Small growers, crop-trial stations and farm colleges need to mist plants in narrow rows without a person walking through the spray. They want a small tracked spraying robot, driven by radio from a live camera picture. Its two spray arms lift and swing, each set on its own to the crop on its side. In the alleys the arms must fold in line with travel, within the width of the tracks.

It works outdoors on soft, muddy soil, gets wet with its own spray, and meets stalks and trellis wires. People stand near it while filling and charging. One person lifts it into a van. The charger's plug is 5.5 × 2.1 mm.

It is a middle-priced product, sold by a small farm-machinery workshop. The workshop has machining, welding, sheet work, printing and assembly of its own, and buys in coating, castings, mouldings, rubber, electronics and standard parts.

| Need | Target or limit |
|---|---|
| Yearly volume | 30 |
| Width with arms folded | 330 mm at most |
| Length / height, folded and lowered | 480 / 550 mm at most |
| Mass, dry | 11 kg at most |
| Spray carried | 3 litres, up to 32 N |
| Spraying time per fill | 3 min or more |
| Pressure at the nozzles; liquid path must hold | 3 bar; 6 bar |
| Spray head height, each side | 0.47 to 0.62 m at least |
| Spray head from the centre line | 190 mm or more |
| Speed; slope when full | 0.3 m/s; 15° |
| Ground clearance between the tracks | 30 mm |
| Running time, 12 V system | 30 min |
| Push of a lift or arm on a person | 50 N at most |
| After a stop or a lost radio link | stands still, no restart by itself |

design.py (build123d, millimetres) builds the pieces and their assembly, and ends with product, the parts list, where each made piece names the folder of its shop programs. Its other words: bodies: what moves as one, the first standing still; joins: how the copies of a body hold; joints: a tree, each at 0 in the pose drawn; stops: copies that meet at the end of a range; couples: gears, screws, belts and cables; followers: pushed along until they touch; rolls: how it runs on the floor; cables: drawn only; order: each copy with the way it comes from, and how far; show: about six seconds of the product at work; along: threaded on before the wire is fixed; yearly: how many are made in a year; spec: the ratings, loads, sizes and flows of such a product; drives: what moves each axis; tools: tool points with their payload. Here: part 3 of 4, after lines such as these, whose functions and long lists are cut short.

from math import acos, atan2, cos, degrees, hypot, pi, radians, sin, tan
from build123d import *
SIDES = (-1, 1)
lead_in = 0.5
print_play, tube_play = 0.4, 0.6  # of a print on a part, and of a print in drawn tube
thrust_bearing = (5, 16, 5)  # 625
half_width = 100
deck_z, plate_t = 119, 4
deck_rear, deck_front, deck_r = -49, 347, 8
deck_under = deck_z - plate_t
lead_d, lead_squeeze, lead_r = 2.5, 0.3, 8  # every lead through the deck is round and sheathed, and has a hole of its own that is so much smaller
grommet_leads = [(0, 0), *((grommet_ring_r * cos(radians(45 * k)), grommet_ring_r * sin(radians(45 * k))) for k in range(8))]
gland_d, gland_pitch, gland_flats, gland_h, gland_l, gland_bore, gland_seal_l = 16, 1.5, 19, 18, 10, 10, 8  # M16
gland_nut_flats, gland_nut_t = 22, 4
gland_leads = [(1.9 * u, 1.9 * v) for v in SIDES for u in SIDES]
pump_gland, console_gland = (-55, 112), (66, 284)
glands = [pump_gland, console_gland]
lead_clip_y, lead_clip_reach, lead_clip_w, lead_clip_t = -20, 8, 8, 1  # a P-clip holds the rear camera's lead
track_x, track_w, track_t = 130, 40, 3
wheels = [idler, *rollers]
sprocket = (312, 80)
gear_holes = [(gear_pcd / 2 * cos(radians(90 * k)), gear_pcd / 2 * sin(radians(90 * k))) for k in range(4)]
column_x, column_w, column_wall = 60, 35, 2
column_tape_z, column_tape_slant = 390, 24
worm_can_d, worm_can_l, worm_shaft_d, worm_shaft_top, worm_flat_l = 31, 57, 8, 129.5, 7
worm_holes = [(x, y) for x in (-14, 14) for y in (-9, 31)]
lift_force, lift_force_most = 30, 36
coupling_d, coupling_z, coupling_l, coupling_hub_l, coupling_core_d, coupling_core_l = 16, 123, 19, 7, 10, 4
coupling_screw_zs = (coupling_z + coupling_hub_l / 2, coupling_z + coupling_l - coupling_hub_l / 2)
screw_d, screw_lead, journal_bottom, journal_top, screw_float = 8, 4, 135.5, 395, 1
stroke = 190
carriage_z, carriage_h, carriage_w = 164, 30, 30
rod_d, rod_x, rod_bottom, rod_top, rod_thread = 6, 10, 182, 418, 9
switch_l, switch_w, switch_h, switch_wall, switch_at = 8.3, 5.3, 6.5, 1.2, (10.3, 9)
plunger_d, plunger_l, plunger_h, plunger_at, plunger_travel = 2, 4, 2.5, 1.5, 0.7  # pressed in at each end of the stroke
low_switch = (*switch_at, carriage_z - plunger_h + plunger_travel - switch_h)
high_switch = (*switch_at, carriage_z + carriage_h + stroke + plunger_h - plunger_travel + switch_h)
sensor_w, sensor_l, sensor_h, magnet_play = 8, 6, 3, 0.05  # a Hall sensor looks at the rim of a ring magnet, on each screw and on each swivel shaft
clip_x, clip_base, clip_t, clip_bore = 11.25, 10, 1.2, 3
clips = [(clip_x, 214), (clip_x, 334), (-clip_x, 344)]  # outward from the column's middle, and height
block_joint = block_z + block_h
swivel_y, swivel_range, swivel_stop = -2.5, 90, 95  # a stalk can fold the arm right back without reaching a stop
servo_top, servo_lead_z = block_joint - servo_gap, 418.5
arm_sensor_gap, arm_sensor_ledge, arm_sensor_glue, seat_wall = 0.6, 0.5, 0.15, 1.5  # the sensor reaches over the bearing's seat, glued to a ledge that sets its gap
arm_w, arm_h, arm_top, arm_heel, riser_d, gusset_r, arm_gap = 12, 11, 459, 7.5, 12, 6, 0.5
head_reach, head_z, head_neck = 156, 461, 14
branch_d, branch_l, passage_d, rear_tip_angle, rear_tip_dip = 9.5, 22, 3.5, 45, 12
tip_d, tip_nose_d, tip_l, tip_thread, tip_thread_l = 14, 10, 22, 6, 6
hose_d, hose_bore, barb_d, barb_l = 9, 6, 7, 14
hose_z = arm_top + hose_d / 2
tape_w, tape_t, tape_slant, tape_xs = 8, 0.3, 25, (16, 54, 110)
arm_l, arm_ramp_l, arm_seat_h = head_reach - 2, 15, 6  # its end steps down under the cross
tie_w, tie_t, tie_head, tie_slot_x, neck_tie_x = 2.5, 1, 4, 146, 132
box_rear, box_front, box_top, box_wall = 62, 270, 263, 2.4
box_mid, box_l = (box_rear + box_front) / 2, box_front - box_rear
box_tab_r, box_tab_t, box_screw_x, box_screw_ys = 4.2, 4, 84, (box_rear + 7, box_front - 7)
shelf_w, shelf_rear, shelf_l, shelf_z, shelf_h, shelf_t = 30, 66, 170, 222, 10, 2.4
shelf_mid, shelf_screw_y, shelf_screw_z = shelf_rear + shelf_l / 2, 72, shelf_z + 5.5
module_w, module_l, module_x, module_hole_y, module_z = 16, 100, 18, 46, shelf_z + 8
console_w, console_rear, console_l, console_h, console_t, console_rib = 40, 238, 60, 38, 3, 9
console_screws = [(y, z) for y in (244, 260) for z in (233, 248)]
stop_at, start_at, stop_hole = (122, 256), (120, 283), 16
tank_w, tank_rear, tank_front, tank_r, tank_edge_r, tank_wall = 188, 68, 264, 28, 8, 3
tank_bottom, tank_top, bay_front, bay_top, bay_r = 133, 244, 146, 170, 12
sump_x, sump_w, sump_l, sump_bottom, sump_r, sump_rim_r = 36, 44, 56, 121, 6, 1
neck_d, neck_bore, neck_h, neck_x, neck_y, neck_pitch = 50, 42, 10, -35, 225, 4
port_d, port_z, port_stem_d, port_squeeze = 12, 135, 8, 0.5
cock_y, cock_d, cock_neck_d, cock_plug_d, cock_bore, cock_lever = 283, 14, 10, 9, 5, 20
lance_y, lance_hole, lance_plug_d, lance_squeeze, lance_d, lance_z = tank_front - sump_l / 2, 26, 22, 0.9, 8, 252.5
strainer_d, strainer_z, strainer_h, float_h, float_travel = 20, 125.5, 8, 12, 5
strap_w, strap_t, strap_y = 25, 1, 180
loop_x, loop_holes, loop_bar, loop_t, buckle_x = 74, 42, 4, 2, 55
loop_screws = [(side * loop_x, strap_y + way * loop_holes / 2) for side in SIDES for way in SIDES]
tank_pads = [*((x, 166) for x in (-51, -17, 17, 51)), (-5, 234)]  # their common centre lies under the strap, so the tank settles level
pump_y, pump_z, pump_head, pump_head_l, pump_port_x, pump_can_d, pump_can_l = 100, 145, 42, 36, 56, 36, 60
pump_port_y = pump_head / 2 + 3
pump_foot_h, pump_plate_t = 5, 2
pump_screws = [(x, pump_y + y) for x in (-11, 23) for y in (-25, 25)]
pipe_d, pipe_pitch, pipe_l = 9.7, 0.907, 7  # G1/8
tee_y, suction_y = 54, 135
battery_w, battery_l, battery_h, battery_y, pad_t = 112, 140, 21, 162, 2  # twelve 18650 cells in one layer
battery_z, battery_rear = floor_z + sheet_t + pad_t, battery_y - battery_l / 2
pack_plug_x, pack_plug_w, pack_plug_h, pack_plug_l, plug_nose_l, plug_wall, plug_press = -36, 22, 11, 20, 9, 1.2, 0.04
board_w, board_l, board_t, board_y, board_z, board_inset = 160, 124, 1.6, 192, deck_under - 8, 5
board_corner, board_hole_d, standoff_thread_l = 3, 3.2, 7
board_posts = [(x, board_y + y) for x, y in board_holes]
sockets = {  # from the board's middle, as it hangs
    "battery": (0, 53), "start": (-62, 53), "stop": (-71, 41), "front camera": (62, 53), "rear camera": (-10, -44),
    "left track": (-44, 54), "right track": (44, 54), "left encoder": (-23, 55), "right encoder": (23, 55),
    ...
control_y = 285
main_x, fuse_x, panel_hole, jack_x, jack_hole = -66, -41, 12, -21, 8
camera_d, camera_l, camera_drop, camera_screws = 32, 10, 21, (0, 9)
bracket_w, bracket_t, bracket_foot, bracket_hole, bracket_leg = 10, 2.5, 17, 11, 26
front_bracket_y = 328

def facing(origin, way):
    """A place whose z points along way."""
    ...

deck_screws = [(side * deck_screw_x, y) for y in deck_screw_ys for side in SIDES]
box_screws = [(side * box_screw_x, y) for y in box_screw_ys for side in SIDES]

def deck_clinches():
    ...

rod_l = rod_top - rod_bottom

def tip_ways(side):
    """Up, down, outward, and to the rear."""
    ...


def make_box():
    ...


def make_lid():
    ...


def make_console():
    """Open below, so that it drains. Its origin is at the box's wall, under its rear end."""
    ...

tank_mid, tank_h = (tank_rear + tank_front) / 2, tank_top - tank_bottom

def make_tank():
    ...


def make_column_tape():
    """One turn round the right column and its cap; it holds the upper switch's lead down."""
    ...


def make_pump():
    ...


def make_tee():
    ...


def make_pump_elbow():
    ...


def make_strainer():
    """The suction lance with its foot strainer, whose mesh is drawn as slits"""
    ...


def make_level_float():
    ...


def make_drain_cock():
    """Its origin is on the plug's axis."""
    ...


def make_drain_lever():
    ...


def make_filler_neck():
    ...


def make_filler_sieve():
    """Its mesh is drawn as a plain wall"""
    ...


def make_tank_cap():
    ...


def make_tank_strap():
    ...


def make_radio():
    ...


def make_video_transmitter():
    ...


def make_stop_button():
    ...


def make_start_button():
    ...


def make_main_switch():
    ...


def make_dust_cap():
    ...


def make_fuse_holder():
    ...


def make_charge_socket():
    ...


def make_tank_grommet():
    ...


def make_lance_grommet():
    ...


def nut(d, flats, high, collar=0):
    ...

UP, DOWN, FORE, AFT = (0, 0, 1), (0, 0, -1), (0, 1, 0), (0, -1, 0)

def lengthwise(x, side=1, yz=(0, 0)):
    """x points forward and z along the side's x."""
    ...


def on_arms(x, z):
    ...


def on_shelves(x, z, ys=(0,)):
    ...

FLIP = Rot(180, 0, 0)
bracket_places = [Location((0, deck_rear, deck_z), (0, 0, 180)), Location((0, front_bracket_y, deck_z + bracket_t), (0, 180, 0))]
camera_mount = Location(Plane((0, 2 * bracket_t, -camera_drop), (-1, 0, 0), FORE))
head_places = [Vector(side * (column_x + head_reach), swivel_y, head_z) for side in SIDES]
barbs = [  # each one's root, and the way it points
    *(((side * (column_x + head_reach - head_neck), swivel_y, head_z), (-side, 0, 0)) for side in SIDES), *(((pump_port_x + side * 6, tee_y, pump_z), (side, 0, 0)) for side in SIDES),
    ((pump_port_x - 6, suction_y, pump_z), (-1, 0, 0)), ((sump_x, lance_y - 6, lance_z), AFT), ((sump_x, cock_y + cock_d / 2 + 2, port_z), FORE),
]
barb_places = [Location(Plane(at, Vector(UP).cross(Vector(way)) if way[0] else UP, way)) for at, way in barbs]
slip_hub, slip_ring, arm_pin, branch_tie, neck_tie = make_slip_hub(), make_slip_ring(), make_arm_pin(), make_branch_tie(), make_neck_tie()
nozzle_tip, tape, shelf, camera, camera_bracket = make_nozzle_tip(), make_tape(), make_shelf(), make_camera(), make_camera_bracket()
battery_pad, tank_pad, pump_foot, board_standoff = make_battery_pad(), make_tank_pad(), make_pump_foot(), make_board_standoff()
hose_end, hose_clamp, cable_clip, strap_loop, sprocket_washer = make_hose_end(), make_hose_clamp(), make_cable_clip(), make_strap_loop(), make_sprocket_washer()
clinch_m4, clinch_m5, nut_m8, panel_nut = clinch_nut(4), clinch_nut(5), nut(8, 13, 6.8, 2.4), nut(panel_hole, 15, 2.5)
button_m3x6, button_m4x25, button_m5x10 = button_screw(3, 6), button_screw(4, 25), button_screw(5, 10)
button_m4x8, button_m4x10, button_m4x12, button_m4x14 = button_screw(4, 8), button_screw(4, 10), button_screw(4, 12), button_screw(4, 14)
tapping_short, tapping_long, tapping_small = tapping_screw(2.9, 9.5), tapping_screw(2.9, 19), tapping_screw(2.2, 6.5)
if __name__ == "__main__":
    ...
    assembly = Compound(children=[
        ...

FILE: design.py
        *[at * branch_tie for at in on_arms(head_reach, arm_top - arm_h + arm_seat_h / 2)],  # Branch tie
        *[lengthwise(side * (column_x + neck_tie_x), 1, (swivel_y, head_z)) * neck_tie for side in SIDES],  # Neck tie
        *[facing(at + way * branch_l, way) * nozzle_tip for side, at in zip(SIDES, head_places) for way in tip_ways(side)],  # Nozzle tip
        *[at * hose_end for at in barb_places],  # Hose end
        *[at * Pos(0, 0, lead_in) * hose_clamp for at in barb_places],  # Hose clamp
        *[on_arms(x, arm_top)[k] * tape for k in (0, 1) for x in tape_xs],  # Tape
        Pos(column_x, 0, column_tape_z) * make_column_tape(),  # Column tape-1
        *[at * camera_bracket for at in bracket_places],  # Camera bracket
        *[Pos(x, y, deck_z + bracket_t) * button_m4x10 for x, y in deck_clinches()[-2:]],  # Bracket screw
        *[at * camera_mount * camera for at in bracket_places],  # Camera
        *[at * camera_mount * Pos(0, y, -bracket_t) * FLIP * button_m3x6 for at in bracket_places for y in camera_screws],  # Camera screw
        Pos(half_width, console_rear, box_top - console_h) * make_console(),  # Console-1
        *[facing((half_width - box_wall, y, z), (-1, 0, 0)) * tapping_short for y, z in console_screws],  # Console screw
        Pos(*stop_at, box_top) * make_stop_button(),  # Stop button-1
        facing((*stop_at, box_top - console_t), DOWN) * nut(stop_hole, 19, 3),  # Stop button nut-1
        Pos(*start_at, box_top) * make_start_button(),  # Start button-1
        Pos(main_x, control_y, deck_z) * make_main_switch(),  # Main switch-1
        Pos(fuse_x, control_y, deck_z) * make_fuse_holder(),  # Fuse holder-1
        *[at * panel_nut for at in (Pos(main_x, control_y, deck_z), facing((fuse_x, control_y, deck_under), DOWN), facing((*start_at, box_top - console_t), DOWN))],  # Panel nut
        Pos(jack_x, control_y, deck_z) * make_charge_socket(),  # Charge socket-1
        facing((jack_x, control_y, deck_under), DOWN) * nut(jack_hole, 13, 4),  # Socket nut-1
        Pos(jack_x, control_y, deck_z) * make_dust_cap(),  # Dust cap-1
        *[Pos(x, y, deck_z) * pump_foot for x, y in pump_screws],  # Pump foot
        Pos(0, pump_y, pump_z) * make_pump(),  # Pump-1
        *[Pos(x, y, deck_z + pump_foot_h + pump_plate_t) * button_m4x14 for x, y in pump_screws],  # Pump screw
        Pos(pump_port_x, tee_y, pump_z) * make_tee(),  # Tee-1
        Pos(pump_port_x, suction_y, pump_z) * make_pump_elbow(),  # Pump elbow-1
        *[Pos(x, y, deck_z) * tank_pad for x, y in tank_pads],  # Tank pad
        Pos(0, tank_mid, tank_bottom) * make_tank(),  # Tank-1
        facing((sump_x, tank_front - tank_wall, port_z), FORE) * make_tank_grommet(),  # Tank grommet-1
        Pos(sump_x, cock_y, port_z) * make_drain_cock(),  # Drain cock-1
        Pos(sump_x, cock_y, port_z) * make_drain_lever(),  # Drain lever-1
        Pos(sump_x, lance_y, tank_top - tank_wall) * make_lance_grommet(),  # Lance grommet-1
        Pos(sump_x, lance_y, 0) * make_strainer(),  # Strainer-1
        Pos(sump_x, lance_y, strainer_z + strainer_h) * make_level_float(),  # Level float-1
        Pos(neck_x, neck_y, tank_top) * make_filler_neck(),  # Filler neck-1
        Pos(neck_x, neck_y, tank_top) * make_filler_sieve(),  # Filler sieve-1
        Pos(neck_x, neck_y, tank_top + neck_h) * make_tank_cap(),  # Tank cap-1
        *[Pos(side * loop_x, strap_y, deck_z) * strap_loop for side in SIDES],  # Strap loop
        *[Pos(x, y, deck_z + loop_t) * button_m4x8 for x, y in loop_screws],  # Loop screw
        Pos(0, strap_y, 0) * make_tank_strap(),  # Tank strap-1
        Pos(0, box_mid, deck_z) * make_box(),  # Box-1
        *[Pos(x, y, deck_z + box_tab_t) * button_m4x12 for x, y in box_screws],  # Box screw
        Pos(0, box_mid, box_top) * make_lid(),  # Lid-1
        *[at * shelf for at in on_shelves(0, shelf_z)],  # Shelf
        *[at * Rot(0, -90, 0) * tapping_short for at in on_shelves(-box_wall, shelf_screw_z, (-shelf_screw_y, shelf_screw_y))],  # Shelf screw
        Pos(-half_width - module_x, shelf_mid, module_z) * make_radio(),  # Radio-1
        Pos(half_width + module_x, shelf_mid, module_z) * make_video_transmitter(),  # Video transmitter-1
        *[at * tapping_small for at in on_shelves(module_x, module_z + board_t, (-module_hole_y, module_hole_y))],  # Module screw
    ])


def copies(piece, *numbers):
    return [f"{piece}-{n}" for n in numbers]


def run(piece, last, first=1):
    return copies(piece, *range(first, last + 1))


def share(piece, k, each=1):
    """The copies of a piece on side k (0 left, 1 right), or on wheel k."""
    return run(piece, (k + 1) * each, k * each + 1)


def shares(k, *pieces):
    return [name for piece in pieces for name in (share(piece[0], k, piece[1]) if isinstance(piece, tuple) else share(piece, k))]


def made(name, material, finish, **more):
    return {name: {"folder": name.lower().replace(" ", "_"), "material": material, "finish": finish, **more}}


def bought(name, finish, material, grams, *threads, **more):
    return {"bought": name, "finish": finish, "material": material, "grams": grams, **({"threads": list(threads)} if threads else {}), **more}


def thread(male, d, pitch, start, end):
    return {"male": male, "d": d, "pitch": pitch, "from": start, "to": end}


def put(names, way=UP, travel=60):
    return {"put": [names] if isinstance(names, str) else names, "from": way, "travel": travel}


def group(name, steps, way=UP, travel=60):
    return [{"group": name, "steps": steps}, put("@" + name, way, travel)]


def first(*names):
    return {"put": list(names)}


red, black, white = "#b01e24", "#18181a", "#f3ead9"
hands = ("left", "right")
wheel_names = [f"{hand} {name}" for hand in hands for name in ("idler", "rear roller", "middle roller", "front roller")]
track_gearmotor = "42 mm geared DC motor 12 V 35 W with Hall encoder, three steel stages 49:1, 120 rpm, 2 N m rated, 4.5 N m peak"
lift_gearmotor = "worm-geared DC motor 12 V 15 W, 31:1, 225 rpm, 0.3 N m, self-locking"
slip_coupling = "Oldham coupling with sealed magnetic slip clutch, 16 x 19, bores 8 and 5, slips at 0.04 N m"
screw_set = "black-coated stainless lead screw Tr8x4 with machined and grooved ends and bronze flange nut"
swivel_servo = "waterproof 10 mm servo 7.4 V, IP67, continuous rotation, steel gears, stainless spline, 0.3 N m, 1 N m stall"
mister = "moulded black PP mister cross, 8 bar, 6 mm barb to four M6 outlets, one of them swivelling"
lance = "push-in suction lance 22 x 120 with 100 mesh foot strainer, 6 mm barb, and ring float on a reed switch 30 V 0.5 A"
drain_cock = "push-in plug cock, 8 mm stem to 6 mm barb, quarter turn"
microswitch = "sealed limit microswitch 30 V 0.5 A with a round two-core lead, sprung plunger with 2.2 mm of travel"

screws = {  # zinc-plated; each screw that goes into metal without a lock nut gets a thread-locker that is safe for plastics
    "ISO4762 M3x10": ("Rod screw", "Block screw"), "ISO4762 M8x55": ("Axle bolt",),
    "ISO7380 M3x6": ("Board screw", "Camera screw"), "ISO7380 M4x8": ("Strap screw", "Loop screw", "Clip screw"), "ISO7380 M4x10": ("Deck screw", "Bracket screw", "Gearbox screw"),
    "ISO7380 M4x12": ("Foot screw", "Box screw"), "ISO7380 M4x14": ("Pump screw", "Housing screw"), "ISO7380 M4x25": ("Sprocket bolt",),
    "ISO7380 M5x10": ("Plate screw", "Hub screw"), "ISO10642 M4x10": ("Lift motor screw",),
    "ISO4026 M3x4": ("Lower set screw",), "ISO4026 M3x5": ("Upper set screw",), "ISO4026 M4x20": ("Tension screw",),
    "TAPPING 2.9x9.5": ("Retainer screw", "Nut screw", "Column screw", "Cap screw", "Shelf screw", "Console screw"), "TAPPING 2.9x19": ("Servo lid screw",),
    "TAPPING 2.2x6.5": ("Module screw",),
}
standard = {
    "CLINCH M4": ("Flange nut", "Floor nut", "Housing nut", "Deck nut"), "CLINCH M5": ("Wall nut",),
    "ISO7089 M4": ("Sprocket washer",), "ISO7040 M8": ("Axle nut",), "ISO4035 M8x1": ("Socket nut",), "JACK 5.5x2.1": ("Charge socket",),
    "DIN6799 4": ("Screw clip",),
    **{f"BEARING {size}": [f"{name} bearing {ring}" for name in names for ring in ("inner", "outer")]
       for size, names in ((608, ("Wheel",)), (6801, ("Hub",)), (625, ("Thrust",)), (685, ("Top",)))},
}
pieces = {
    **made("Tray", "aluminium 5052-H32", "black paint"), **made("Deck", "aluminium 5052-H32", "#2a2622 paint"), **made("Side plate", "aluminium 5052-H32", "black paint"),
    **made("Battery strap", "aluminium 5052-H32", "aluminium"), **made("Camera bracket", "stainless steel 304", "stainless steel"),
    **made("Wheel", "acetal (POM)", "black plastic"), **made("Wheel standoff", "aluminium 6061-T6", "aluminium"), **made("Bearing spacer", "aluminium 6061-T6", "aluminium"),
    **made("Track tug", "aluminium 6061-T6", "aluminium"), **made("Bearing housing", "aluminium 6061-T6", "aluminium"), **made("Sprocket hub", "stainless steel 303", "stainless steel"),
    **made("Drive shaft", "stainless steel 303", "stainless steel"), **made("Sprocket", "acetal (POM)", "black plastic"), **made("Guide disc", "acetal (POM)", "black plastic"),
    **made("Column", "aluminium 6063-T6", f"{red} paint"), **made("Foot", "PA12", "#d92a24 plastic"), **made("Retainer", "PA12", "#d92a24 plastic"),
    **made("Carriage", "PA12", "#d92a24 plastic"), **made("Column cap", "PA12", f"{red} plastic"), **made("Guide bush", "acetal (POM)", "white plastic"),
    **made("Servo block", "PA12", f"{black} plastic"), **made("Servo lid", "PA12", f"{black} plastic"), **made("Swivel shaft", "stainless steel 303", "stainless steel"),
    **made("Left servo lid", "PA12", f"{black} plastic"), **made("Servo gasket", "rubber EPDM", "black rubber"), **made("Slip hub", "brass C360", "brass"), **made("Arm", "PA12", f"{red} plastic"),
    **made("Box", "PETG", "#14521c plastic"), **made("Lid", "PETG", f"{white} plastic"), **made("Shelf", "PETG", "white plastic"),
    **made("Console", "PETG", "white plastic"), **made("Tank", "HDPE", "white plastic"), **made("Deck gasket", "rubber EPDM", "black rubber"),
    **made("Controller", "FR4", "green"), **made("Battery pad", "foam", "black foam"), **made("Tank pad", "foam", "black foam"),
    **{piece: {"bought": name, "finish": "black zinc steel" if piece in ("Servo lid screw", "Clip screw") else "zinc steel"} for name, users in screws.items() for piece in users},
    **{piece: {"bought": name} for name, users in standard.items() for piece in users},
    **{f"Swivel bearing {ring}": {"bought": "BEARING 6803", "finish": "stainless steel", "material": "stainless steel 420"} for ring in ("inner", "outer")},
    "Board standoff": bought("blind self-clinching standoff M3 x 12", "stainless steel", "stainless steel 303", 0.9, thread(False, 3, 0.5, (0, 0, 0), (0, 0, standoff_thread_l))),
    "Track": bought("corded rubber track belt, 40 wide, 61 lugs, lug pitch 15", "#2b2624 rubber", "rubber", 221),
    "Track motor": bought(track_gearmotor, "zinc steel", "steel", 500, *(thread(False, 4, 0.7, (x, y, 0), (x, y, -8)) for x, y in gear_holes)),
    "Track motor shaft": bought(track_gearmotor, "steel", "steel", 12),
    "Hub washer": bought("large washer ISO 7093 M5", "zinc steel", "steel", 1.5),
    "Lift motor": bought(lift_gearmotor, "zinc steel", "steel", 350, *(thread(False, 4, 0.7, (x, y, 0), (x, y, -8)) for x, y in worm_holes)),
    "Lift motor shaft": bought(lift_gearmotor, "steel", "steel", 15),
    **{piece: bought(slip_coupling, "black anodised aluminium", "aluminium", grams, thread(False, 3, 0.5, (0, -coupling_d / 2, z - coupling_z), (0, -d / 2, z - coupling_z)))
       for piece, grams, z, d in zip(("Coupling hub", "Coupling"), (5, 7), coupling_screw_zs, (worm_shaft_d, thrust_bearing[0]))},
    "Screw magnet": bought("epoxy-coated ring magnet 12 x 8 x 2.5, magnetised across", "black paint", "NdFeB", 1.2),
    "Arm magnet": bought("epoxy-coated ring magnet N42 23 x 15 x 2.5, magnetised across", "black paint", "NdFeB", 4.5),
    "Height sensor": bought("side-shaft Hall sensor 5 V, quadrature output, potted IP67 with its lead", "black plastic", "PBT", 0.4),
    "Arm sensor": bought("side-shaft Hall angle sensor 5 V, 0.5 to 4.5 V over a turn, potted IP67 with its lead", "black plastic", "PBT", 0.4),
    "Lift rod": bought(f"hardened and ground stainless linear shaft 6 h6 x {rod_l}, X46Cr13, tapped M3 at both ends", "stainless steel", "stainless steel 420", 51,
                       thread(False, 3, 0.5, (0, 0, 0), (0, 0, rod_thread)), thread(False, 3, 0.5, (0, 0, rod_l), (0, 0, rod_l - rod_thread))),
    "Lead screw": bought(screw_set, "blackened steel", "stainless steel 303", 80),
    "Lead nut": bought(screw_set, "brass", "phosphor bronze", 8),
    "Servo": bought(swivel_servo, "black plastic", "aluminium", 22),
    "Servo spline": bought(swivel_servo, "stainless steel", "stainless steel 303", 1.3),
    "Arm pin": bought("slotted spring pin ISO 8752 2 x 12, 2.3 across when free", "stainless steel", "stainless spring steel 301", 0.2, flexible=True),
    "Slip ring": bought("torque-limiting tolerance ring 10 x 11 x 4, 0.5 N m", "stainless steel", "stainless spring steel 301", 0.2, flexible=True),
    "Limit switch": bought(microswitch, "black plastic", "PBT", 1),
    "Switch plunger": bought(microswitch, "red plastic", "PBT", 0.1),
    "Shaft seal": bought("radial lip seal 15 x 21 x 3, NBR", "black rubber", "rubber NBR", 1),
    "Lift seal": bought("radial lip seal 8 x 16 x 7, NBR", "black rubber", "rubber NBR", 2),
    "Swivel seal": bought("radial lip seal 8 x 12 x 3, FKM", "black rubber", "rubber FKM", 0.4),
    "Rod wiper": bought("rod wiper seal 6 x 10 x 2, NBR", "black rubber", "rubber NBR", 0.2),
    "Nozzle tip": bought("hollow-cone mist nozzle M6, 0.1 L/min at 3 bar, with O-ring and anti-drip check", "#f0601e plastic", "acetal (POM)", 3, thread(True, tip_thread, 1, (0, 0, 0), (0, 0, -tip_thread_l))),
    **{f"{hand.title()} manifold": bought(f"{mister}, set {hand}", f"{black} plastic", "PP", 7, *(thread(False, tip_thread, 1, tuple(way * branch_l), tuple(way * (branch_l - tip_thread_l - 1))) for way in tip_ways(side)))
       for side, hand in zip(SIDES, hands)},
    "Branch tie": bought("black cable tie 2.5 x 100", "black plastic", "PA6", 0.2, flexible=True),
    "Neck tie": bought("black cable tie 2.5 x 80", "black plastic", "PA6", 0.2, flexible=True),
    "Column tape": bought("clear tape band, 8 wide, 180 long", "clear", "PP", 0.4, flexible=True),
    "Hose end": bought("soft polyurethane hose 6 x 9, 8 bar", "#f2dcc0 plastic", "TPU", 0.6),  # the length of each hose that lies on a barb; the rest is among the cables
    "Hose clamp": bought("single-ear hose clamp 8.3 to 10", "stainless steel", "stainless steel 304", 0.7),
    "Cable clip": bought("self-adhesive cable clip for 3 mm", "black plastic", "PA6", 0.3),
    "Foot clip": bought("clear self-adhesive cable clip for 3 mm", "clear", "PA6", 0.3),
    "Lead clip": bought("P-clip for 2.5 mm, M4 hole", "black plastic", "PA6", 0.3),
    "Tape": bought("clear tape band, 8 wide", "clear", "PP", 0.2, flexible=True),
    "Pump": bought("diaphragm pump 12 V 15 W, 1.5 L/min, 6 bar, with pressure switch", "black plastic", "PP", 290,
                   *(thread(False, pipe_d, pipe_pitch, (pump_port_x, way * pump_port_y, 0), (pump_port_x, way * (pump_port_y - pipe_l - 2), 0)) for way in SIDES)),
    "Pump foot": bought("rubber mount 12 x 5 with steel sleeve", "black rubber", "rubber NR", 1),
    # The G1/8 threads are sealed with PTFE tape.
    "Tee": bought("hose tee G1/8 to two 6 mm barbs", "#e0b010 plastic", "PP", 5, thread(True, pipe_d, pipe_pitch, (0, pump_y - pump_port_y - tee_y, 0), (0, pump_y - pump_port_y - tee_y + pipe_l, 0))),
    "Pump elbow": bought("hose elbow G1/8 to 6 mm barb", "black plastic", "PP", 4, thread(True, pipe_d, pipe_pitch, (0, pump_y + pump_port_y - suction_y, 0), (0, pump_y + pump_port_y - suction_y - pipe_l, 0))),
    "Strainer": bought(lance, "#c8ccd0 plastic", "PP", 14),
    "Level float": bought(lance, "white plastic", "PP", 2),
    "Drain cock": bought(drain_cock, "black plastic", "PP", 5),
    "Drain lever": bought(drain_cock, "blue plastic", "PP", 2),
    "Filler neck": bought("spin-weld filler neck 50 x 4 for a 42 hole", "white plastic", "HDPE", 10, thread(True, neck_d, neck_pitch, (0, 0, neck_h), (0, 0, 1))),
    "Filler sieve": bought("filler sieve 50 mesh, 33 x 25", "white plastic", "PP", 5),
    "Tank cap": bought("vented screw cap 50 x 4 with EPDM gasket", "black plastic", "PP", 12, thread(False, neck_d, neck_pitch, (0, 0, 1.5 - neck_h), (0, 0, 0))),
    "Tank strap": bought("webbing strap 25 mm with cam buckle", "black fabric", "webbing", 24, flexible=True),
    "Strap loop": bought("footman loop for 25 mm webbing, holes 42 apart", "stainless steel", "stainless steel 304", 4),
    "Battery": bought("flat lithium battery pack 3S4P 11.1 V 10 Ah with protection board, thermistor, 30 A inner fuse, fused charge port and XT90 2+2 socket", "blue plastic", "PVC", 590),
    "Pack plug": bought("keyed plug XT90 2+2, 40 A and two charge contacts", "#e0b010 plastic", "PA6", 9),
    "Track socket": bought("keyed six-way in-line socket 13 A on a self-adhesive foot", "black plastic", "PA6", 4),
    "Track plug": bought("keyed six-way in-line plug 13 A", "black plastic", "PA6", 3),
    "Radio": bought("serial radio module 5 V 0.5 W, potted IP67 with its antenna and lead", "#3fae7c plastic", "FR4", 14),
    "Video transmitter": bought("two-channel video transmitter 5 V 2 W, potted IP67 with its antenna and lead", "white plastic", "FR4", 18),
    "Camera": bought("sealed camera module 5 V 0.6 W with brass inserts", "black plastic", "ABS", 14, *(thread(False, 3, 0.5, (0, y, 0), (0, y, 5)) for y in camera_screws)),
    "Stop button": bought("emergency stop button 16 mm, latching, two opening contacts 30 V 3 A, IP65", "red plastic", "PA6", 18, thread(True, stop_hole, 1, (0, 0, 0), (0, 0, -12))),
    "Stop button nut": bought("panel nut M16x1", "black plastic", "PA6", 1, thread(False, stop_hole, 1, (0, 0, 0), (0, 0, 3))),
    "Start button": bought("push button 12 mm, momentary, 30 V 3 A, IP67", "green plastic", "PA6", 6, thread(True, panel_hole, 0.75, (0, 0, 0), (0, 0, -10))),
    "Main switch": bought("sealed toggle switch 12 V 30 A, M12 bush", "chrome", "steel", 22, thread(True, panel_hole, 0.75, (0, 0, 7), (0, 0, -plate_t))),
    "Fuse holder": bought("sealed panel fuse holder M12 with 16 A slow fuse", "black plastic", "bakelite", 8, thread(True, panel_hole, 0.75, (0, 0, 0), (0, 0, -12))),
    "Panel nut": bought("panel nut M12x0.75", "chrome", "brass", 2, thread(False, panel_hole, 0.75, (0, 0, 0), (0, 0, 2.5))),
    "Dust cap": bought("rubber dust cap for a 5.5 mm socket", "black rubber", "rubber EPDM", 0.4),
    "Deck grommet": bought("multi-hole sealing grommet IP67 for nine 2.5 mm leads and a 16 hole in 4 mm", "black rubber", "rubber EPDM", 1.5),
    "Deck gland": bought("cable gland M16x1.5 IP68 with O-ring and EPDM insert for four 2.5 mm leads", "black plastic", "PA6", 7, thread(True, gland_d, gland_pitch, (0, 0, 0), (0, 0, -gland_l))),
    "Gland nut": bought("gland lock nut M16x1.5", "black plastic", "PA6", 1, thread(False, gland_d, gland_pitch, (0, 0, 0), (0, 0, gland_nut_t))),
    "Head grommet": bought("sealing grommet for a 2.5 mm lead and a 5 hole in 1 mm", "black rubber", "rubber EPDM", 0.2),
    "Tank grommet": bought("sealing grommet for an 8 mm stem and a 12 hole in 3 mm", "black rubber", "rubber EPDM", 1),
    "Lance grommet": bought("sealing grommet for a 22 mm stem and a 26 hole in 3 mm", "black rubber", "rubber EPDM", 2),
}

servo_lids = ("Left servo lid-1", "Servo lid-1")
bodies, joints, stops, couples, followers, drives, joins = {"frame": ["Tray-1"]}, [], [], [], [], [], []
for k, (side, hand) in enumerate(zip(SIDES, hands)):
    n, x = k + 1, side * column_x
    bodies[f"{hand} sprocket"] = shares(k, "Track motor shaft", "Drive shaft", "Sprocket hub", "Hub washer", "Hub screw", ("Hub bearing inner", 2), "Sprocket", ("Guide disc", 2), ("Sprocket bolt", 4), ("Sprocket washer", 4))
    bodies[f"{hand} screw"] = shares(k, "Coupling", "Upper set screw", "Thrust bearing inner", "Top bearing inner", "Lead screw", "Screw clip", "Screw magnet")
    bodies[f"{hand} motor shaft"] = shares(k, "Lift motor shaft", "Coupling hub", "Lower set screw")
    bodies[f"{hand} carriage"] = [*shares(k, "Lead nut", ("Nut screw", 2), "Carriage", ("Lift rod", 2), ("Rod screw", 2), "Servo block", "Servo", ("Block screw", 2), ("Servo lid screw", 4), "Swivel bearing outer",
                                          "Head grommet", "Servo gasket", "Swivel seal", "Arm sensor"), servo_lids[k]]
    bodies[f"{hand} servo hub"] = shares(k, "Servo spline", "Slip hub")
    bodies[f"{hand} arm"] = [f"{hand.title()} manifold-1", *shares(k, "Slip ring", "Swivel bearing inner", "Swivel shaft", "Arm magnet", "Arm", "Arm pin", "Branch tie", "Neck tie", ("Nozzle tip", 4), "Hose end", "Hose clamp", ("Tape", 3))]
    joints += [
        {"name": f"{hand} track", "type": "hinge", "on": "frame", "moves": f"{hand} sprocket", "at": (side * track_x, *sprocket), "axis": (-1, 0, 0)},
        {"name": f"{hand} lift", "type": "slide", "on": "frame", "moves": f"{hand} carriage", "at": (x, 0, carriage_z), "axis": UP, "range": (0, stroke)},
        {"name": f"{hand} screw", "type": "hinge", "on": "frame", "moves": f"{hand} motor shaft", "at": (x, 0, deck_under), "axis": UP},
        # It slips when the arm or the block meets something. The height sensor sees the screw stand, and the lift backs off by 25.
        {"name": f"{hand} lift clutch", "type": "hinge", "on": f"{hand} motor shaft", "moves": f"{hand} screw", "at": (x, 0, coupling_z), "axis": UP, "holds_by": shares(k, "Coupling hub", "Coupling")},
        {"name": f"{hand} swivel", "type": "hinge", "on": f"{hand} carriage", "moves": f"{hand} servo hub", "at": (x, swivel_y, servo_top), "axis": (0, 0, side), "range": (-swivel_range, swivel_range)},
        # A stalk folds the arm back and slides off. The sensor reads the arm itself, and the servo, which turns without end, brings it back to its aim; nothing is homed on the stops.
        {"name": f"{hand} breakaway", "type": "hinge", "on": f"{hand} servo hub", "moves": f"{hand} arm", "at": (x, swivel_y, block_joint), "axis": (0, 0, side), "range": (-swivel_stop, swivel_stop),
         "holds_by": shares(k, "Slip ring", "Slip hub")},
    ]
    stops += [{"joint": f"{hand} breakaway", "at": way * swivel_stop, "between": [f"Arm-{n}", servo_lids[k]]} for way in SIDES]
    for end, number, way, (dx, y, z) in (("low", n, 1, low_switch), ("high", n + 2, -1, high_switch)):
        name = f"{hand} {end} switch"
        bodies[name] = [f"Switch plunger-{number}"]
        joints.append({"name": name, "type": "slide", "on": "frame", "moves": name, "at": (x + dx, y, z), "axis": UP, "range": (0, plunger_travel)})
        followers.append({"joint": name, "between": [f"Switch plunger-{number}", f"Carriage-{n}"], "toward": way})
    couples.append({"follows": f"{hand} screw", "drive": f"{hand} lift", "ratio": -360 / screw_lead, "between": [f"Lead screw-{n}", f"Lead nut-{n}"], "unit": True})
    drives += [  # on the pack's 11.1 V; the slip coupling limits a lift, whose motor alone would give over 100 N, and the slip ring a swivel
        {"joint": f"{hand} track", "by": shares(k, "Track motor", "Track motor shaft"), "rated": 2, "peak": 4.5, "speed": 660, "brake": False},
        {"joint": f"{hand} lift", "by": shares(k, "Lift motor", "Lift motor shaft"), "rated": lift_force, "peak": lift_force_most, "speed": 13.5, "brake": False},
        {"joint": f"{hand} swivel", "by": shares(k, "Servo", "Servo spline"), "rated": 0.3, "peak": 0.5, "speed": 300, "brake": False},
    ]
    joins += [[f"{a}-{n}", f"{b}-{n}", "press"] for a, b in (
        ("Shaft seal", "Bearing housing"), ("Top bearing outer", "Column cap"), ("Swivel bearing inner", "Swivel shaft"), ("Track plug", "Track socket"),
        ("Slip ring", "Swivel shaft"), ("Arm", "Swivel shaft"), ("Arm pin", "Swivel shaft"), ("Arm pin", "Arm"))]
    joins += [[f"{piece}-{n}", servo_lids[k], how] for piece, how in (("Swivel bearing outer", "press"), ("Swivel seal", "press"), ("Arm sensor", "glue"))]
    joins += [[f"{a}-{n}", f"{b}-{n}", "glue"] for a, b in (("Arm magnet", "Swivel shaft"), ("Screw magnet", "Lead screw"), ("Height sensor", "Retainer"), ("Servo gasket", "Servo block"), ("Foot clip", "Foot"))]
    joins += [[f"Head grommet-{n}", f"Servo block-{n}", "snap"], [f"Track socket-{n}", "Tray-1", "glue"]]
    joins += [[name, f"{seat}-{n}", "press"] for ring, seat in (("outer", "Bearing housing"), ("inner", "Drive shaft")) for name in share(f"Hub bearing {ring}", k, 2)]
    joins += [[f"Lift seal-{n}", "Deck-1", "press"], [f"Screw clip-{n}", f"Lead screw-{n}", "snap"], [f"Servo-{n}", f"Servo block-{n}", "glue"]]  # the servo is bedded in silicone
    joins += [[name, f"Column cap-{n}", how] for piece, how in (("Guide bush", "press"), ("Rod wiper", "snap")) for name in share(piece, k, 2)]
    joins += [[name, f"Column-{n}", "glue"] for name in share("Cable clip", k, len(clips))]
    joins += [[f"Limit switch-{n}", f"Retainer-{n}", "glue"], [f"Limit switch-{n + 2}", f"Column cap-{n}", "glue"]]
    joins += [[f"Branch tie-{n}", f"{hand.title()} manifold-1", "tie"], [f"Branch tie-{n}", f"Arm-{n}", "tie"], [f"Neck tie-{n}", f"Hose end-{n}", "tie"], [f"Neck tie-{n}", f"Arm-{n}", "tie"]]
    joins += [[name, f"Arm-{n}", "tie"] for name in share("Tape", k, 3)]
for w, name in enumerate(wheel_names):
    k, yz = w // len(wheels), wheels[w % len(wheels)]
    bodies[name] = shares(w, "Wheel", ("Wheel bearing outer", 2))
    joints.append({"name": name, "type": "hinge", "on": "frame", "moves": name, "at": (SIDES[k] * track_x, *yz), "axis": (-1, 0, 0)})
    couples.append({"follows": name, "drive": f"{hands[k]} track", "between": [f"Wheel-{w + 1}", f"Sprocket-{k + 1}"], "belt": f"Track-{k + 1}"})
    joins += [[ring, f"Wheel-{w + 1}", "press"] for ring in share("Wheel bearing outer", w, 2)]
joins += [[name, "Tray-1", "press"] for name in [*run("Flange nut", 8), *run("Floor nut", 2), *run("Wall nut", 8), *run("Housing nut", 8)]]
joins += [[name, "Deck-1", "press"] for name in [*run("Deck nut", len(deck_clinches())), *run("Board standoff", len(board_posts))]]
joins += [["Pack plug-1", "Battery-1", "press"]]
# The grommets are buttoned in by their lips. The leads are drawn through grommets and glands before their plugs are crimped on.
joins += [["Deck grommet-1", "Deck-1", "snap"], ["Tank grommet-1", "Tank-1", "snap"], ["Lance grommet-1", "Tank-1", "snap"]]
for n, barbed in enumerate(("Left manifold-1", "Right manifold-1", "Tee-1", "Tee-1", "Pump elbow-1", "Strainer-1", "Drain cock-1"), 1):
    joins += [[f"Hose end-{n}", barbed, "press"], [f"Hose clamp-{n}", f"Hose end-{n}", "crimp"]]
joins += [["Battery pad-1", "Tray-1", "glue"], ["Battery pad-2", "Battery strap-1", "glue"], *([name, "Deck-1", "glue"] for name in [*run("Tank pad", len(tank_pads)), "Deck gasket-1"])]  # self-adhesive
joins += [["Column tape-1", "Column cap-2", "tie"]]
joins += [["Filler neck-1", "Tank-1", "weld"], ["Drain cock-1", "Tank grommet-1", "press"], ["Strainer-1", "Lance grommet-1", "press"], ["Filler sieve-1", "Filler neck-1", "rests"]]
joins += [["Tank strap-1", name, "tie"] for name in ("Tank-1", *run("Strap loop", 2))]  # sewn round the loops' bars and buckled over the tank
joins += [["Lid-1", "Box-1", "snap"]]
bodies["dust cap"] = ["Dust cap-1"]  # it grips the socket's flange, and is pulled off for charging
joints.append({"name": "dust cap", "type": "slide", "on": "frame", "moves": "dust cap", "at": (jack_x, control_y, deck_z), "axis": UP, "range": (0, 20),
               "loose": True, "holds_by": ["Dust cap-1", "Charge socket-1"]})
bodies["drain cock"], bodies["level float"] = ["Drain lever-1"], ["Level float-1"]
joints += [
    {"name": "drain cock", "type": "hinge", "on": "frame", "moves": "drain cock", "at": (sump_x, cock_y, port_z), "axis": UP, "range": (0, 90), "holds_by": ["Drain lever-1", "Drain cock-1"]},
    {"name": "level float", "type": "slide", "on": "frame", "moves": "level float", "at": (sump_x, lance_y, strainer_z + strainer_h), "axis": UP, "range": (0, float_travel), "holds_by": "load"},
]


def hose_steps(*numbers):
    return [put(f"{piece}-{n}", barbs[n - 1][1], 20) for n in numbers for piece in ("Hose end", "Hose clamp")]


def running_gear(k):
    """The steps that build one track on the tray."""
    out, back, n = (SIDES[k], 0, 0), (-SIDES[k], 0, 0), k + 1
    nuts = share("Axle nut", k, len(wheels))
    steps = [put(f"Side plate-{n}", out), put(share("Plate screw", k, 4), out)]
    for w in range(k * len(wheels), (k + 1) * len(wheels)):
        inboard, outboard = ([f"Wheel bearing {ring}-{2 * w + j}" for ring in ("inner", "outer")] for j in (1, 2))
        steps += group(wheel_names[w], [first(f"Wheel-{w + 1}"), put(inboard, back), put(f"Bearing spacer-{w + 1}", out), put(outboard, out),
                                        put(f"Axle bolt-{w + 1}", out, 80), put(f"Wheel standoff-{w + 1}", back)], out, 80)
    steps += [put(f"Track tug-{n}", back, 40), {"put": nuts, "path": [(-SIDES[k] * 14, 0, 0), (0, 0, -40)]}]
    inboard, outboard = ([f"Hub bearing {ring}-{2 * k + j}" for ring in ("inner", "outer")] for j in (1, 2))
    shaft = group(f"{hands[k]} drive shaft", [first(f"Drive shaft-{n}"), put(inboard, out)], back)
    steps += group(f"{hands[k]} housing", [first(f"Bearing housing-{n}"), *shaft, put(outboard, out), put(f"Shaft seal-{n}", out),
                                           put(shares(k, "Track motor", "Track motor shaft"), back), put(share("Gearbox screw", k, 4), out)], out, 130)
    steps += [put(share("Housing screw", k, 4), out)]
    inner_disc, outer_disc = share("Guide disc", k, 2)
    steps += group(f"{hands[k]} sprocket", [first(f"Sprocket hub-{n}"), put(outer_disc, back), put(f"Sprocket-{n}", back), put(inner_disc, back),
                                            put(share("Sprocket washer", k, 4), back), put(share("Sprocket bolt", k, 4), back)], out)
    return steps + [put(f"Hub washer-{n}", out), put(f"Hub screw-{n}", out), {"put": [f"Track-{n}"], "in_place": "wound"}, put(f"Tension screw-{n}", AFT, 30)]


def column_steps(k):
    """The steps that build one column and its arm on the deck."""
    n, hand, out = k + 1, hands[k], (SIDES[k], 0, 0)
    steps = [put(shares(k, "Lift motor", "Lift motor shaft"), DOWN), put(share("Lift motor screw", k, 4)), put(f"Lift seal-{n}"), put(shares(k, "Coupling hub", "Coupling")), put(f"Lower set screw-{n}", AFT),
             put(f"Foot-{n}"), put(share("Foot screw", k, 4)), put(f"Foot clip-{n}"), put(shares(k, "Thrust bearing inner", "Thrust bearing outer")),
             put(f"Retainer-{n}"), put(share("Retainer screw", k, 2)), put(shares(k, "Limit switch", "Switch plunger")), put(f"Height sensor-{n}")]
    steps += group(f"{hand} carriage", [first(f"Carriage-{n}"), put(share("Lift rod", k, 2)), put(share("Rod screw", k, 2), DOWN),
                                        put(shares(k, "Lead screw", "Lead nut"), DOWN, 260), put(share("Nut screw", k, 2), DOWN), put(f"Screw magnet-{n}", DOWN)])
    steps += [put(f"Screw clip-{n}", AFT, 30), put(f"Upper set screw-{n}", AFT), put(f"Column-{n}", UP, 320), put(share("Column screw", k, 2), FORE, 20), put(share("Cable clip", k, len(clips)), FORE, 20)]
    steps += group(f"{hand} cap", [first(f"Column cap-{n}"), put(share("Guide bush", k, 2)), put(share("Rod wiper", k, 2)),
                                   put(shares(k, "Top bearing inner", "Top bearing outer"), DOWN), put(shares(k + 2, "Limit switch", "Switch plunger"), DOWN)])
    steps += [put(share("Cap screw", k, 2), FORE, 20), *group(f"{hand} block", [first(f"Servo block-{n}"), put(f"Head grommet-{n}", DOWN), put(f"Servo gasket-{n}")]),
              put(share("Block screw", k, 2)), put(shares(k, "Servo", "Servo spline"))]
    shaft = group(f"{hand} swivel shaft", [first(f"Swivel shaft-{n}"), put(f"Arm magnet-{n}"), put(shares(k, "Swivel bearing inner", "Swivel bearing outer"), DOWN),
                                           put(f"Slip ring-{n}", DOWN), put(f"Slip hub-{n}", DOWN)], DOWN)
    sensor = {"put": [f"Arm sensor-{n}"], "path": [(0, 0, -arm_sensor_ledge - print_play / 2), (0, sensor_l, 0), (0, 0, -20)]}
    steps += group(f"{hand} servo lid", [first(servo_lids[k]), sensor, *shaft, put(f"Swivel seal-{n}"), put(f"Arm-{n}"), put(f"Arm pin-{n}", AFT, 20)])
    steps += [put(share("Servo lid screw", k, 4))]
    head = [first(f"{hand.title()} manifold-1"), *(put(name, tuple(way), 20) for name, way in zip(share("Nozzle tip", k, 4), tip_ways(SIDES[k])))]
    steps += group(f"{hand} head", head + hose_steps(n), out)
    return steps + [{"put": shares(k, "Branch tie", "Neck tie"), "in_place": "tied"}, {"put": share("Tape", k, 3), "in_place": "wound"}]


def camera_steps(k):
    face = (0, SIDES[k], 0)
    return [*group(f"camera {k + 1}", [first(f"Camera bracket-{k + 1}"), put(f"Camera-{k + 1}", face), put(share("Camera screw", k, 2), (0, -SIDES[k], 0))], face), put(f"Bracket screw-{k + 1}")]


inward_nuts = [{"put": run("Flange nut", 8)[k::2], "path": [(0, 0, -5), (-side * 20, 0, 0), (0, 0, 40)]} for k, side in enumerate(SIDES)]
box_steps = [
    first("Box-1"), *(step for k, side in enumerate(SIDES) for step in (put(f"Shelf-{k + 1}", (side, 0, 0)), put(share("Shelf screw", k, 2), (-side, 0, 0), 30))),
    put(["Radio-1", "Video transmitter-1"]), put(run("Module screw", 4)),
    *group("console", [first("Console-1"), put("Stop button-1"), put("Stop button nut-1", DOWN), put("Start button-1"), put("Panel nut-3", DOWN)], (1, 0, 0)), put(run("Console screw", 4), (-1, 0, 0), 30),
]
deck_steps = [
    first("Deck-1"), put(run("Deck nut", len(deck_clinches())), DOWN), put(run("Board standoff", len(board_posts))), put("Deck gasket-1", DOWN),
    put("Deck grommet-1"), put(run("Deck gland", len(glands))), put(run("Gland nut", len(glands)), DOWN), put("Lead clip-1"), put("Clip screw-1"), *column_steps(0), *column_steps(1),
    {"put": ["Column tape-1"], "in_place": "wound"}, put("Main switch-1", DOWN), put("Panel nut-1"), put("Fuse holder-1"), put("Panel nut-2", DOWN),
    put("Charge socket-1"), put("Socket nut-1", DOWN), put("Dust cap-1"), *camera_steps(0), *camera_steps(1), put(run("Pump foot", 4)),
    *group("pump", [first("Pump-1"), put("Tee-1", AFT, 20), put("Pump elbow-1", FORE, 20), *hose_steps(3, 4, 5)]), put(run("Pump screw", 4)),
    put(run("Tank pad", len(tank_pads))), put(run("Strap loop", 2)), put(run("Loop screw", 4)),
    *group("tank", [first("Tank-1"), put("Filler neck-1"), put("Tank grommet-1", FORE), put(["Drain cock-1", "Drain lever-1"], FORE), *hose_steps(7), put("Lance grommet-1"),
                    put("Filler sieve-1"), put("Tank cap-1")], UP, 140),
    {"put": ["Tank strap-1"], "in_place": "threaded"}, *group("box", box_steps, UP, 160), put(run("Box screw", 4), UP, 160),
    *group("lance", [first("Strainer-1", "Level float-1"), *hose_steps(6)], UP, 140), put("Lid-1"),
    put("Controller-1", DOWN), put(run("Board screw", len(board_posts)), DOWN),  # the deck's leads are plugged in here, on the bench, and stay so
]
order = [
    first("Tray-1"), *inward_nuts, put(run("Floor nut", 2), DOWN, 20),
    *(put(shares(k, ("Wall nut", 4), ("Housing nut", 4)), (-side, 0, 0), 40) for k, side in enumerate(SIDES)),
    *running_gear(0), *running_gear(1),
    put(run("Track socket", 2), UP, 80), put("Battery pad-1", UP, 80), put("Battery-1", UP, 80),
    *group("battery strap", [first("Battery strap-1"), put("Battery pad-2", DOWN)], UP, 80), put(run("Strap screw", 2), UP, 80),
    # The finished deck stands on two blocks beside the chassis while its three tails are plugged into the open tray, the pack's last
    *({"put": [f"Track plug-{k + 1}"], "path": [(side * (plug_nose_l + 3), 0, 0), (0, 0, 16), (-side * 20, 0, 0), (0, 0, 60)]} for k, side in enumerate(SIDES)),
    {"put": ["Pack plug-1"], "path": [(0, -plug_nose_l - 6, 0), (0, 0, 80)]},
    *group("deck", deck_steps), put(run("Deck screw", len(deck_screws))),
]


def cable(d, finish, *points):
    """Points are (x, y, z), then a direction where it is set, then the body if it isn't the frame."""
    through = []
    for k, (x, y, z, *more) in enumerate(points):
        here, before, after = (Vector(*points[min(max(j, 0), len(points) - 1)][:3]) for j in (k, k - 1, k + 1))
        legs = [leg for leg in (here - before, after - here) if leg.length]
        even = legs[0] if len(legs) == 1 else legs[0].normalized() * legs[1].length + legs[1].normalized() * legs[0].length
        way = next((m for m in more if not isinstance(m, str)), tuple(even.normalized()))
        through.append([next((m for m in more if isinstance(m, str)), "frame"), (x, y, z), way])
    return {"d": d, "finish": finish, "through": through}


def cores(d, finishes, *points, terminals=0, pitch=2.5):
    """A lead of two or three cores side by side, d across in all; they fan out to the unit's terminals and to the pins of the plug."""
    middle, count = cable(d, finishes[0], *points)["through"], len(finishes)
    core_d = round(d / (1 + 1 / sin(pi / count)), 1)
    out, along = [{"d": core_d, "finish": finish, "through": []} for finish in finishes], Vector(middle[0][2])
    across = Plane((0, 0, 0), z_dir=along).x_dir
    for body, at, way in middle:
        if along.cross(Vector(way)).length > 0.001:
            across = across.rotate(Axis((0, 0, 0), along.cross(Vector(way))), along.get_angle(Vector(way)))
        along = Vector(way)
        for k, core in enumerate(out):
            core["through"].append([body, tuple(Vector(at) + across.rotate(Axis((0, 0, 0), along), 360 * k / count) * (d - core_d) / 2), way])
    for k, core in enumerate(sorted(out, key=lambda core: core["through"][-1][1][0])):
        start = Vector(core["through"][0][1]) - Vector(middle[0][1])
        core["through"][0][1] = tuple(Vector(middle[0][1]) + start.normalized() * max(start.length, terminals / 2))
        if pitch:
            core["through"][-1][1] = tuple(Vector(middle[-1][1]) + Vector(RIGHT) * (k - (count - 1) / 2) * pitch)
    return out


def bent(*corners, r=lead_r):
    """The points of a lead that runs straight from corner to corner, and turns each at radius r."""
    corners = [Vector(*corner) for corner in corners]
    ways = [(b - a).normalized() for a, b in zip(corners, corners[1:])]
    points = [(corners[0], ways[0])]
    for corner, before, after in zip(corners[1:], ways, ways[1:]):
        short = r * tan(radians(before.get_angle(after)) / 2)
        points += [(corner - before * short, before), (corner + after * short, after)]
    points.append((corners[-1], ways[-1]))
    return [(*at, tuple(way)) for k, (at, way) in enumerate(points) if k == 0 or (at - points[k - 1][0]).length > 0.1]


def plug(socket, z, pin=0):
    """The last two corners of a lead, from height z up into its socket on the controller."""
    x, y = sockets[socket]
    return (x + pin, board_y + y, z), (x + pin, board_y + y, board_z - board_t - 4)


def through(hole, top, bottom, at=(0, 0)):
    """The two corners above and below a hole in the grommet or in a gland."""
    return [(at[0] + hole[0], at[1] + hole[1], z) for z in (top, bottom)]


LEFT, RIGHT = (-1, 0, 0), (1, 0, 0)
hose, wire_red, wire_black, wire_blue, wire_brown = "#f2dcc0 plastic", "#c02020 plastic", "black rubber", "#5560b0 plastic", "#8a4a30 plastic"

power = (wire_red, wire_black)


def along_arm(side):
    body = f"{hands[side > 0]} arm"
    return [(side * (column_x + x), swivel_y, z, (side, 0, 0), body) for x, z in ((tape_xs[0] - tape_w, hose_z), (tape_xs[-1], hose_z), (head_reach - head_neck - barb_l, head_z))]


def in_clip(side, number, way):
    x, z = clips[number]
    return [(side * (column_x + x), column_w / 2 + clip_bore, z + step * way[2], way) for step in (-clip_base / 2, clip_base / 2)]


# Liquid: sieve - tank - sump - strainer and lance - suction hose - elbow - pump - tee - one 6 x 9 hose to each manifold - four tips.
hoses = [
    cable(hose_d, hose, (sump_x, lance_y - 6 - barb_l, lance_z, AFT), (22, 184, lance_z), (-74, 86, lance_z + 0.5, (-1, -1, 0)), (-91, 69, lance_z - 25, DOWN), (-91, 69, pump_z + 27, DOWN),
          (-91, 96.5, pump_z, FORE), (-91, suction_y - 27, pump_z, FORE), (-64, suction_y, pump_z, RIGHT), (pump_port_x - 6 - barb_l, suction_y, pump_z, RIGHT)),
    cable(hose_d, hose, (sump_x, cock_y + cock_d / 2 + 2 + barb_l, port_z, FORE), (sump_x, deck_front - 17, port_z, FORE), (sump_x, deck_front + 10, port_z - 27, DOWN), (sump_x, deck_front + 10, 89, DOWN)),
    cable(hose_d, hose, (pump_port_x - 6 - barb_l, tee_y, pump_z, LEFT), (-10, 48, 132), (-55, 42, 126), (-92, 38, 126, LEFT), (-120, 36, 153, UP), (-92, 34, 180, RIGHT),
          (-20, 34, 174), (45, 32, 168), (95, 30, 189), (122, 30, 246), (112, 32, 289), (88, 33, 321), (45, 33, 362), (0, 33, 407),
          (-28, 27, 442, "left carriage"), (-47, 11, 462, "left carriage"), *along_arm(-1)),
    cable(hose_d, hose, (pump_port_x + 6 + barb_l, tee_y, pump_z, RIGHT), (108, 46, 174), (130, 43, 232), (134, 43, 272), (114, 43, 325), (88, 42, 359), (45, 33, 388), (0, 12, 403),
          (-24, -22, 411), (-44, -36, 438), (-24, -24, 471), (8, -11, 479, "right carriage"), (40, swivel_y, 470, "right carriage"), *along_arm(1)),
]

# Rails, all from the 11.1 V pack through its plug, the 16 A slow fuse and the main switch (2.5 mm2 leads, XT60 at the board):
#   VLOGIC 11.1 V 0.7 A, behind a 1.1 A resettable fuse: the logic converter, and the start button
#   VM     11.1 V 13 A running and 25 A with every motor stalled, with a surge diode, behind the 40 A relay
#   +5V    5 V 1 A from VLOGIC: microcontroller, shunt amplifiers, encoders, height and arm sensors, radio, video transmitter, cameras
#   VSERVO 7.4 V 2 A from VM: the two servos
# Stop circuit: the relay's coil (80 mA) is fed from VM, behind its own contact, through the stop button ("stop" socket). Once it has dropped it stays off when the stop is released.
#   The start button, in series with the stop's second contact (both on the "start" socket), charges VM's capacitors through 4.7 ohms; the microcontroller lets the relay close when VM is
#   within 1 V of the pack and all commands are zero. It reads the coil's feed and VM, and reports a contact that stays closed.
#   On a stop or radio loss it shuts every output off but the track bridges' lower transistors: it holds these on from +5V, so that the shorted motors brake.
#   These two sockets carry the pack's voltage and are JST XA, which latches; the sensors' plugs are JST XH, and fit neither.
# Track motors (4 A, 10 A stalled): a bridge of four 35 A transistors each, cut when its shunt's amplifier (INA180A1, 0.2 V an ampere) shows 6 A for a second;
#   47 nF on each upper gate keeps it off while the lower transistor is pulsed, and a leg waits 1 ms when it changes over;
#   1.5 mm2 leads and the encoder's lead through one six-way plug each to the "track" and "encoder" sockets.
# Lift motors (limited to 0.75 A either way): a DRV8871 each, "lift" sockets; their limit switches to the "low" and "high" sockets. The height sensors, on the "height" sockets,
#   count the screws' turns from the lower switch, so a slip loses no height; a screw that stands for 0.1 s under a running motor reverses it.
# Servos (1 A when the ring slips) and arm sensors: one five-core lead a side, with a hanging loop for the stroke, to the "servo" sockets.
#   The microcontroller steers each servo by its arm's sensor, and stops the pump while an arm is more than 15 degrees off its aim.
# Pump (1.3 A): a 2 A resettable fuse and a low-side transistor with a freewheel diode, "pump" socket; the lance's float switch to the "level" socket.
# Radio, video transmitter and cameras: the sockets of their names. The charge socket goes through the pack's plug to its fused charge port.
# A 2.5 lead is drawn as its round sheath. It has two cores for the pump, the float, a limit switch or a button's contact, three for a camera,
#   four for an encoder, a height sensor, the radio or the video transmitter, and five for a head
# Only three plugs join deck and tray: one for each track and one for the pack. Their tails are 440 to 520 long and lie in loops beside the pack;
#   with the deck 250 to either side they need 270 to 370 over the tray's wall, and each has 80 or more to spare.
switch_side, switch_lead_y = switch_at[0] - switch_w / 2, switch_at[1] - 2.5
pack_tail_y, pack_tail_z, loop_z = battery_rear - pack_plug_l, battery_z + battery_h / 2, 75.5
gland_arch, deck_lead_z, tank_lead_z = deck_z + gland_h + lead_r + 1, deck_z + lead_clip_t + lead_d / 2, tank_top + 1.5
camera_lead_x, camera_lead_z = -12, 10.5  # where its lead leaves a camera's rim
rear_camera_y, front_camera_y, clip_loop_y = deck_rear - camera_l, front_bracket_y + camera_l, lead_clip_y - lead_clip_reach


def pack_tail(k):
    """The corners of the pack's three leads, from its plug round behind it and along its right side."""
    x, y = pack_plug_x + 6 - 6 * k, 32 - 4 * k
    return (x, pack_tail_y, pack_tail_z), (x, y, pack_tail_z), (40, y, pack_tail_z), (70 + 4 * k, y + 40, loop_z)


def from_console(start, k, bottom):
    """The corners of a lead from a button, round the box's corner and down through the gland ahead of it."""
    top = through(gland_leads[k], 168 if k == 0 else 160, bottom, console_gland)
    return start, (*start[:2], 208), (start[0] - 14, top[0][1] + 2 * (k - 1), top[0][2] + 24), *top


def under_box(k, socket):
    """The corners of a lead from the pump's gland across the tray, and along the controller's right edge to its socket."""
    u, v = gland_leads[k]
    x, y, z, ends = 88 - v, pump_gland[1] + v, 99 + u, plug(socket, 87 + u)
    return (pump_gland[0] + u, y, z), (x, y, z), (x, board_y - 22, 87 + u), (x, *ends[0][1:]), *ends


def behind_tank(lane, k, socket):
    """A lead's way over the tank's rear edge, down behind it, and through the pump's gland."""
    x, y, (u, v) = -70 + 3 * lane, tank_rear - 1.8, gland_leads[k]
    top = gland_arch + 3.5 * k
    return bent((x, 104, tank_lead_z), (x, y, tank_lead_z), (x, y, top), (pump_gland[0] + u, pump_gland[1] + v, top), *under_box(k, socket))


def into_grommet(start, hole, top, bottom, socket):
    """A lead's way from start through the grommet between the feet, and forward to its socket."""
    x = sockets[socket][0]
    return bent(start, *through(grommet_leads[hole], top, bottom), (0.8 * x, 60, bottom), *plug(socket, bottom))

leads = [
    cable(3.4, wire_red, *bent(*pack_tail(2), (78, 272, loop_z), (-20, 272, loop_z), (fuse_x, control_y, loop_z), (fuse_x, control_y, deck_z - 26), r=11)),
    cable(3.4, wire_red, (fuse_x - 5, control_y, 102, LEFT), (main_x + 8, control_y, 102, LEFT)),
    cable(3.4, wire_red, *bent((main_x, control_y - 14, 104), (main_x, 259, 104), (main_x, 259, 64), (-28, 259, 64), *plug("battery", 64, 3.6), r=11)),
    cable(3.4, wire_black, *bent(*pack_tail(0), (70, 260, loop_z), (10, 260, loop_z), *plug("battery", loop_z, -3.6), r=11)),
    *cores(3, power, *bent(*pack_tail(1), (74, 266, loop_z), (20, 266, loop_z), (jack_x, 266, 86), (jack_x, control_y, 92), (jack_x, control_y, deck_z - 13))),
    cable(lead_d, wire_black, *bent(*from_console((stop_at[0] + 3, stop_at[1], box_top - 24), 1, 89), (44, 262, 89), (-52, 262, 89), (-52, board_y + sockets["stop"][1], 86), *plug("stop", 86))),
    cable(lead_d, wire_black, *bent(*from_console((stop_at[0] - 3, stop_at[1], box_top - 24), 0, 92), (48, 258.5, 92), (-46, 258.5, 92), *plug("start", 89, 2.5))),
    cable(lead_d, wire_black, *bent(*from_console((*start_at, box_top - 18), 3, 83), (44, 268, 83), (-56, 268, 83), *plug("start", 83, -2.5))),
    cable(lead_d, wire_black, *bent((camera_lead_x, front_camera_y, deck_z + bracket_t + camera_drop - camera_lead_z), (camera_lead_x, front_camera_y, deck_lead_z), (camera_lead_x, 306, deck_lead_z),
                                    (46, 318, deck_lead_z), (58, 304, gland_arch), *through(gland_leads[2], gland_arch, 86, console_gland), *plug("front camera", 86))),
    cable(lead_d, wire_black, *bent((camera_lead_x, rear_camera_y, deck_z - camera_drop + camera_lead_z), (camera_lead_x, rear_camera_y, deck_lead_z), (camera_lead_x, clip_loop_y, deck_lead_z),
                                    (-camera_lead_x, clip_loop_y, deck_lead_z), (-camera_lead_x, clip_loop_y, 138), *through(grommet_leads[7], 134, 81), (0, 110, 81), *plug("rear camera", 81))),
    cable(lead_d, wire_black, *bent((pump_port_x - pump_head_l / 2 - pump_can_l, pump_gland[1] + gland_leads[1][1], gland_arch), *through(gland_leads[1], gland_arch, 0, pump_gland)[:1], *under_box(1, "pump"))),
    cable(lead_d, wire_black, (sump_x - 5, lance_y, lance_z - 2, LEFT), (14, 215, 248), (-30, 165, 247), (-62, 125, 246), *behind_tank(1, 0, "level")),
]
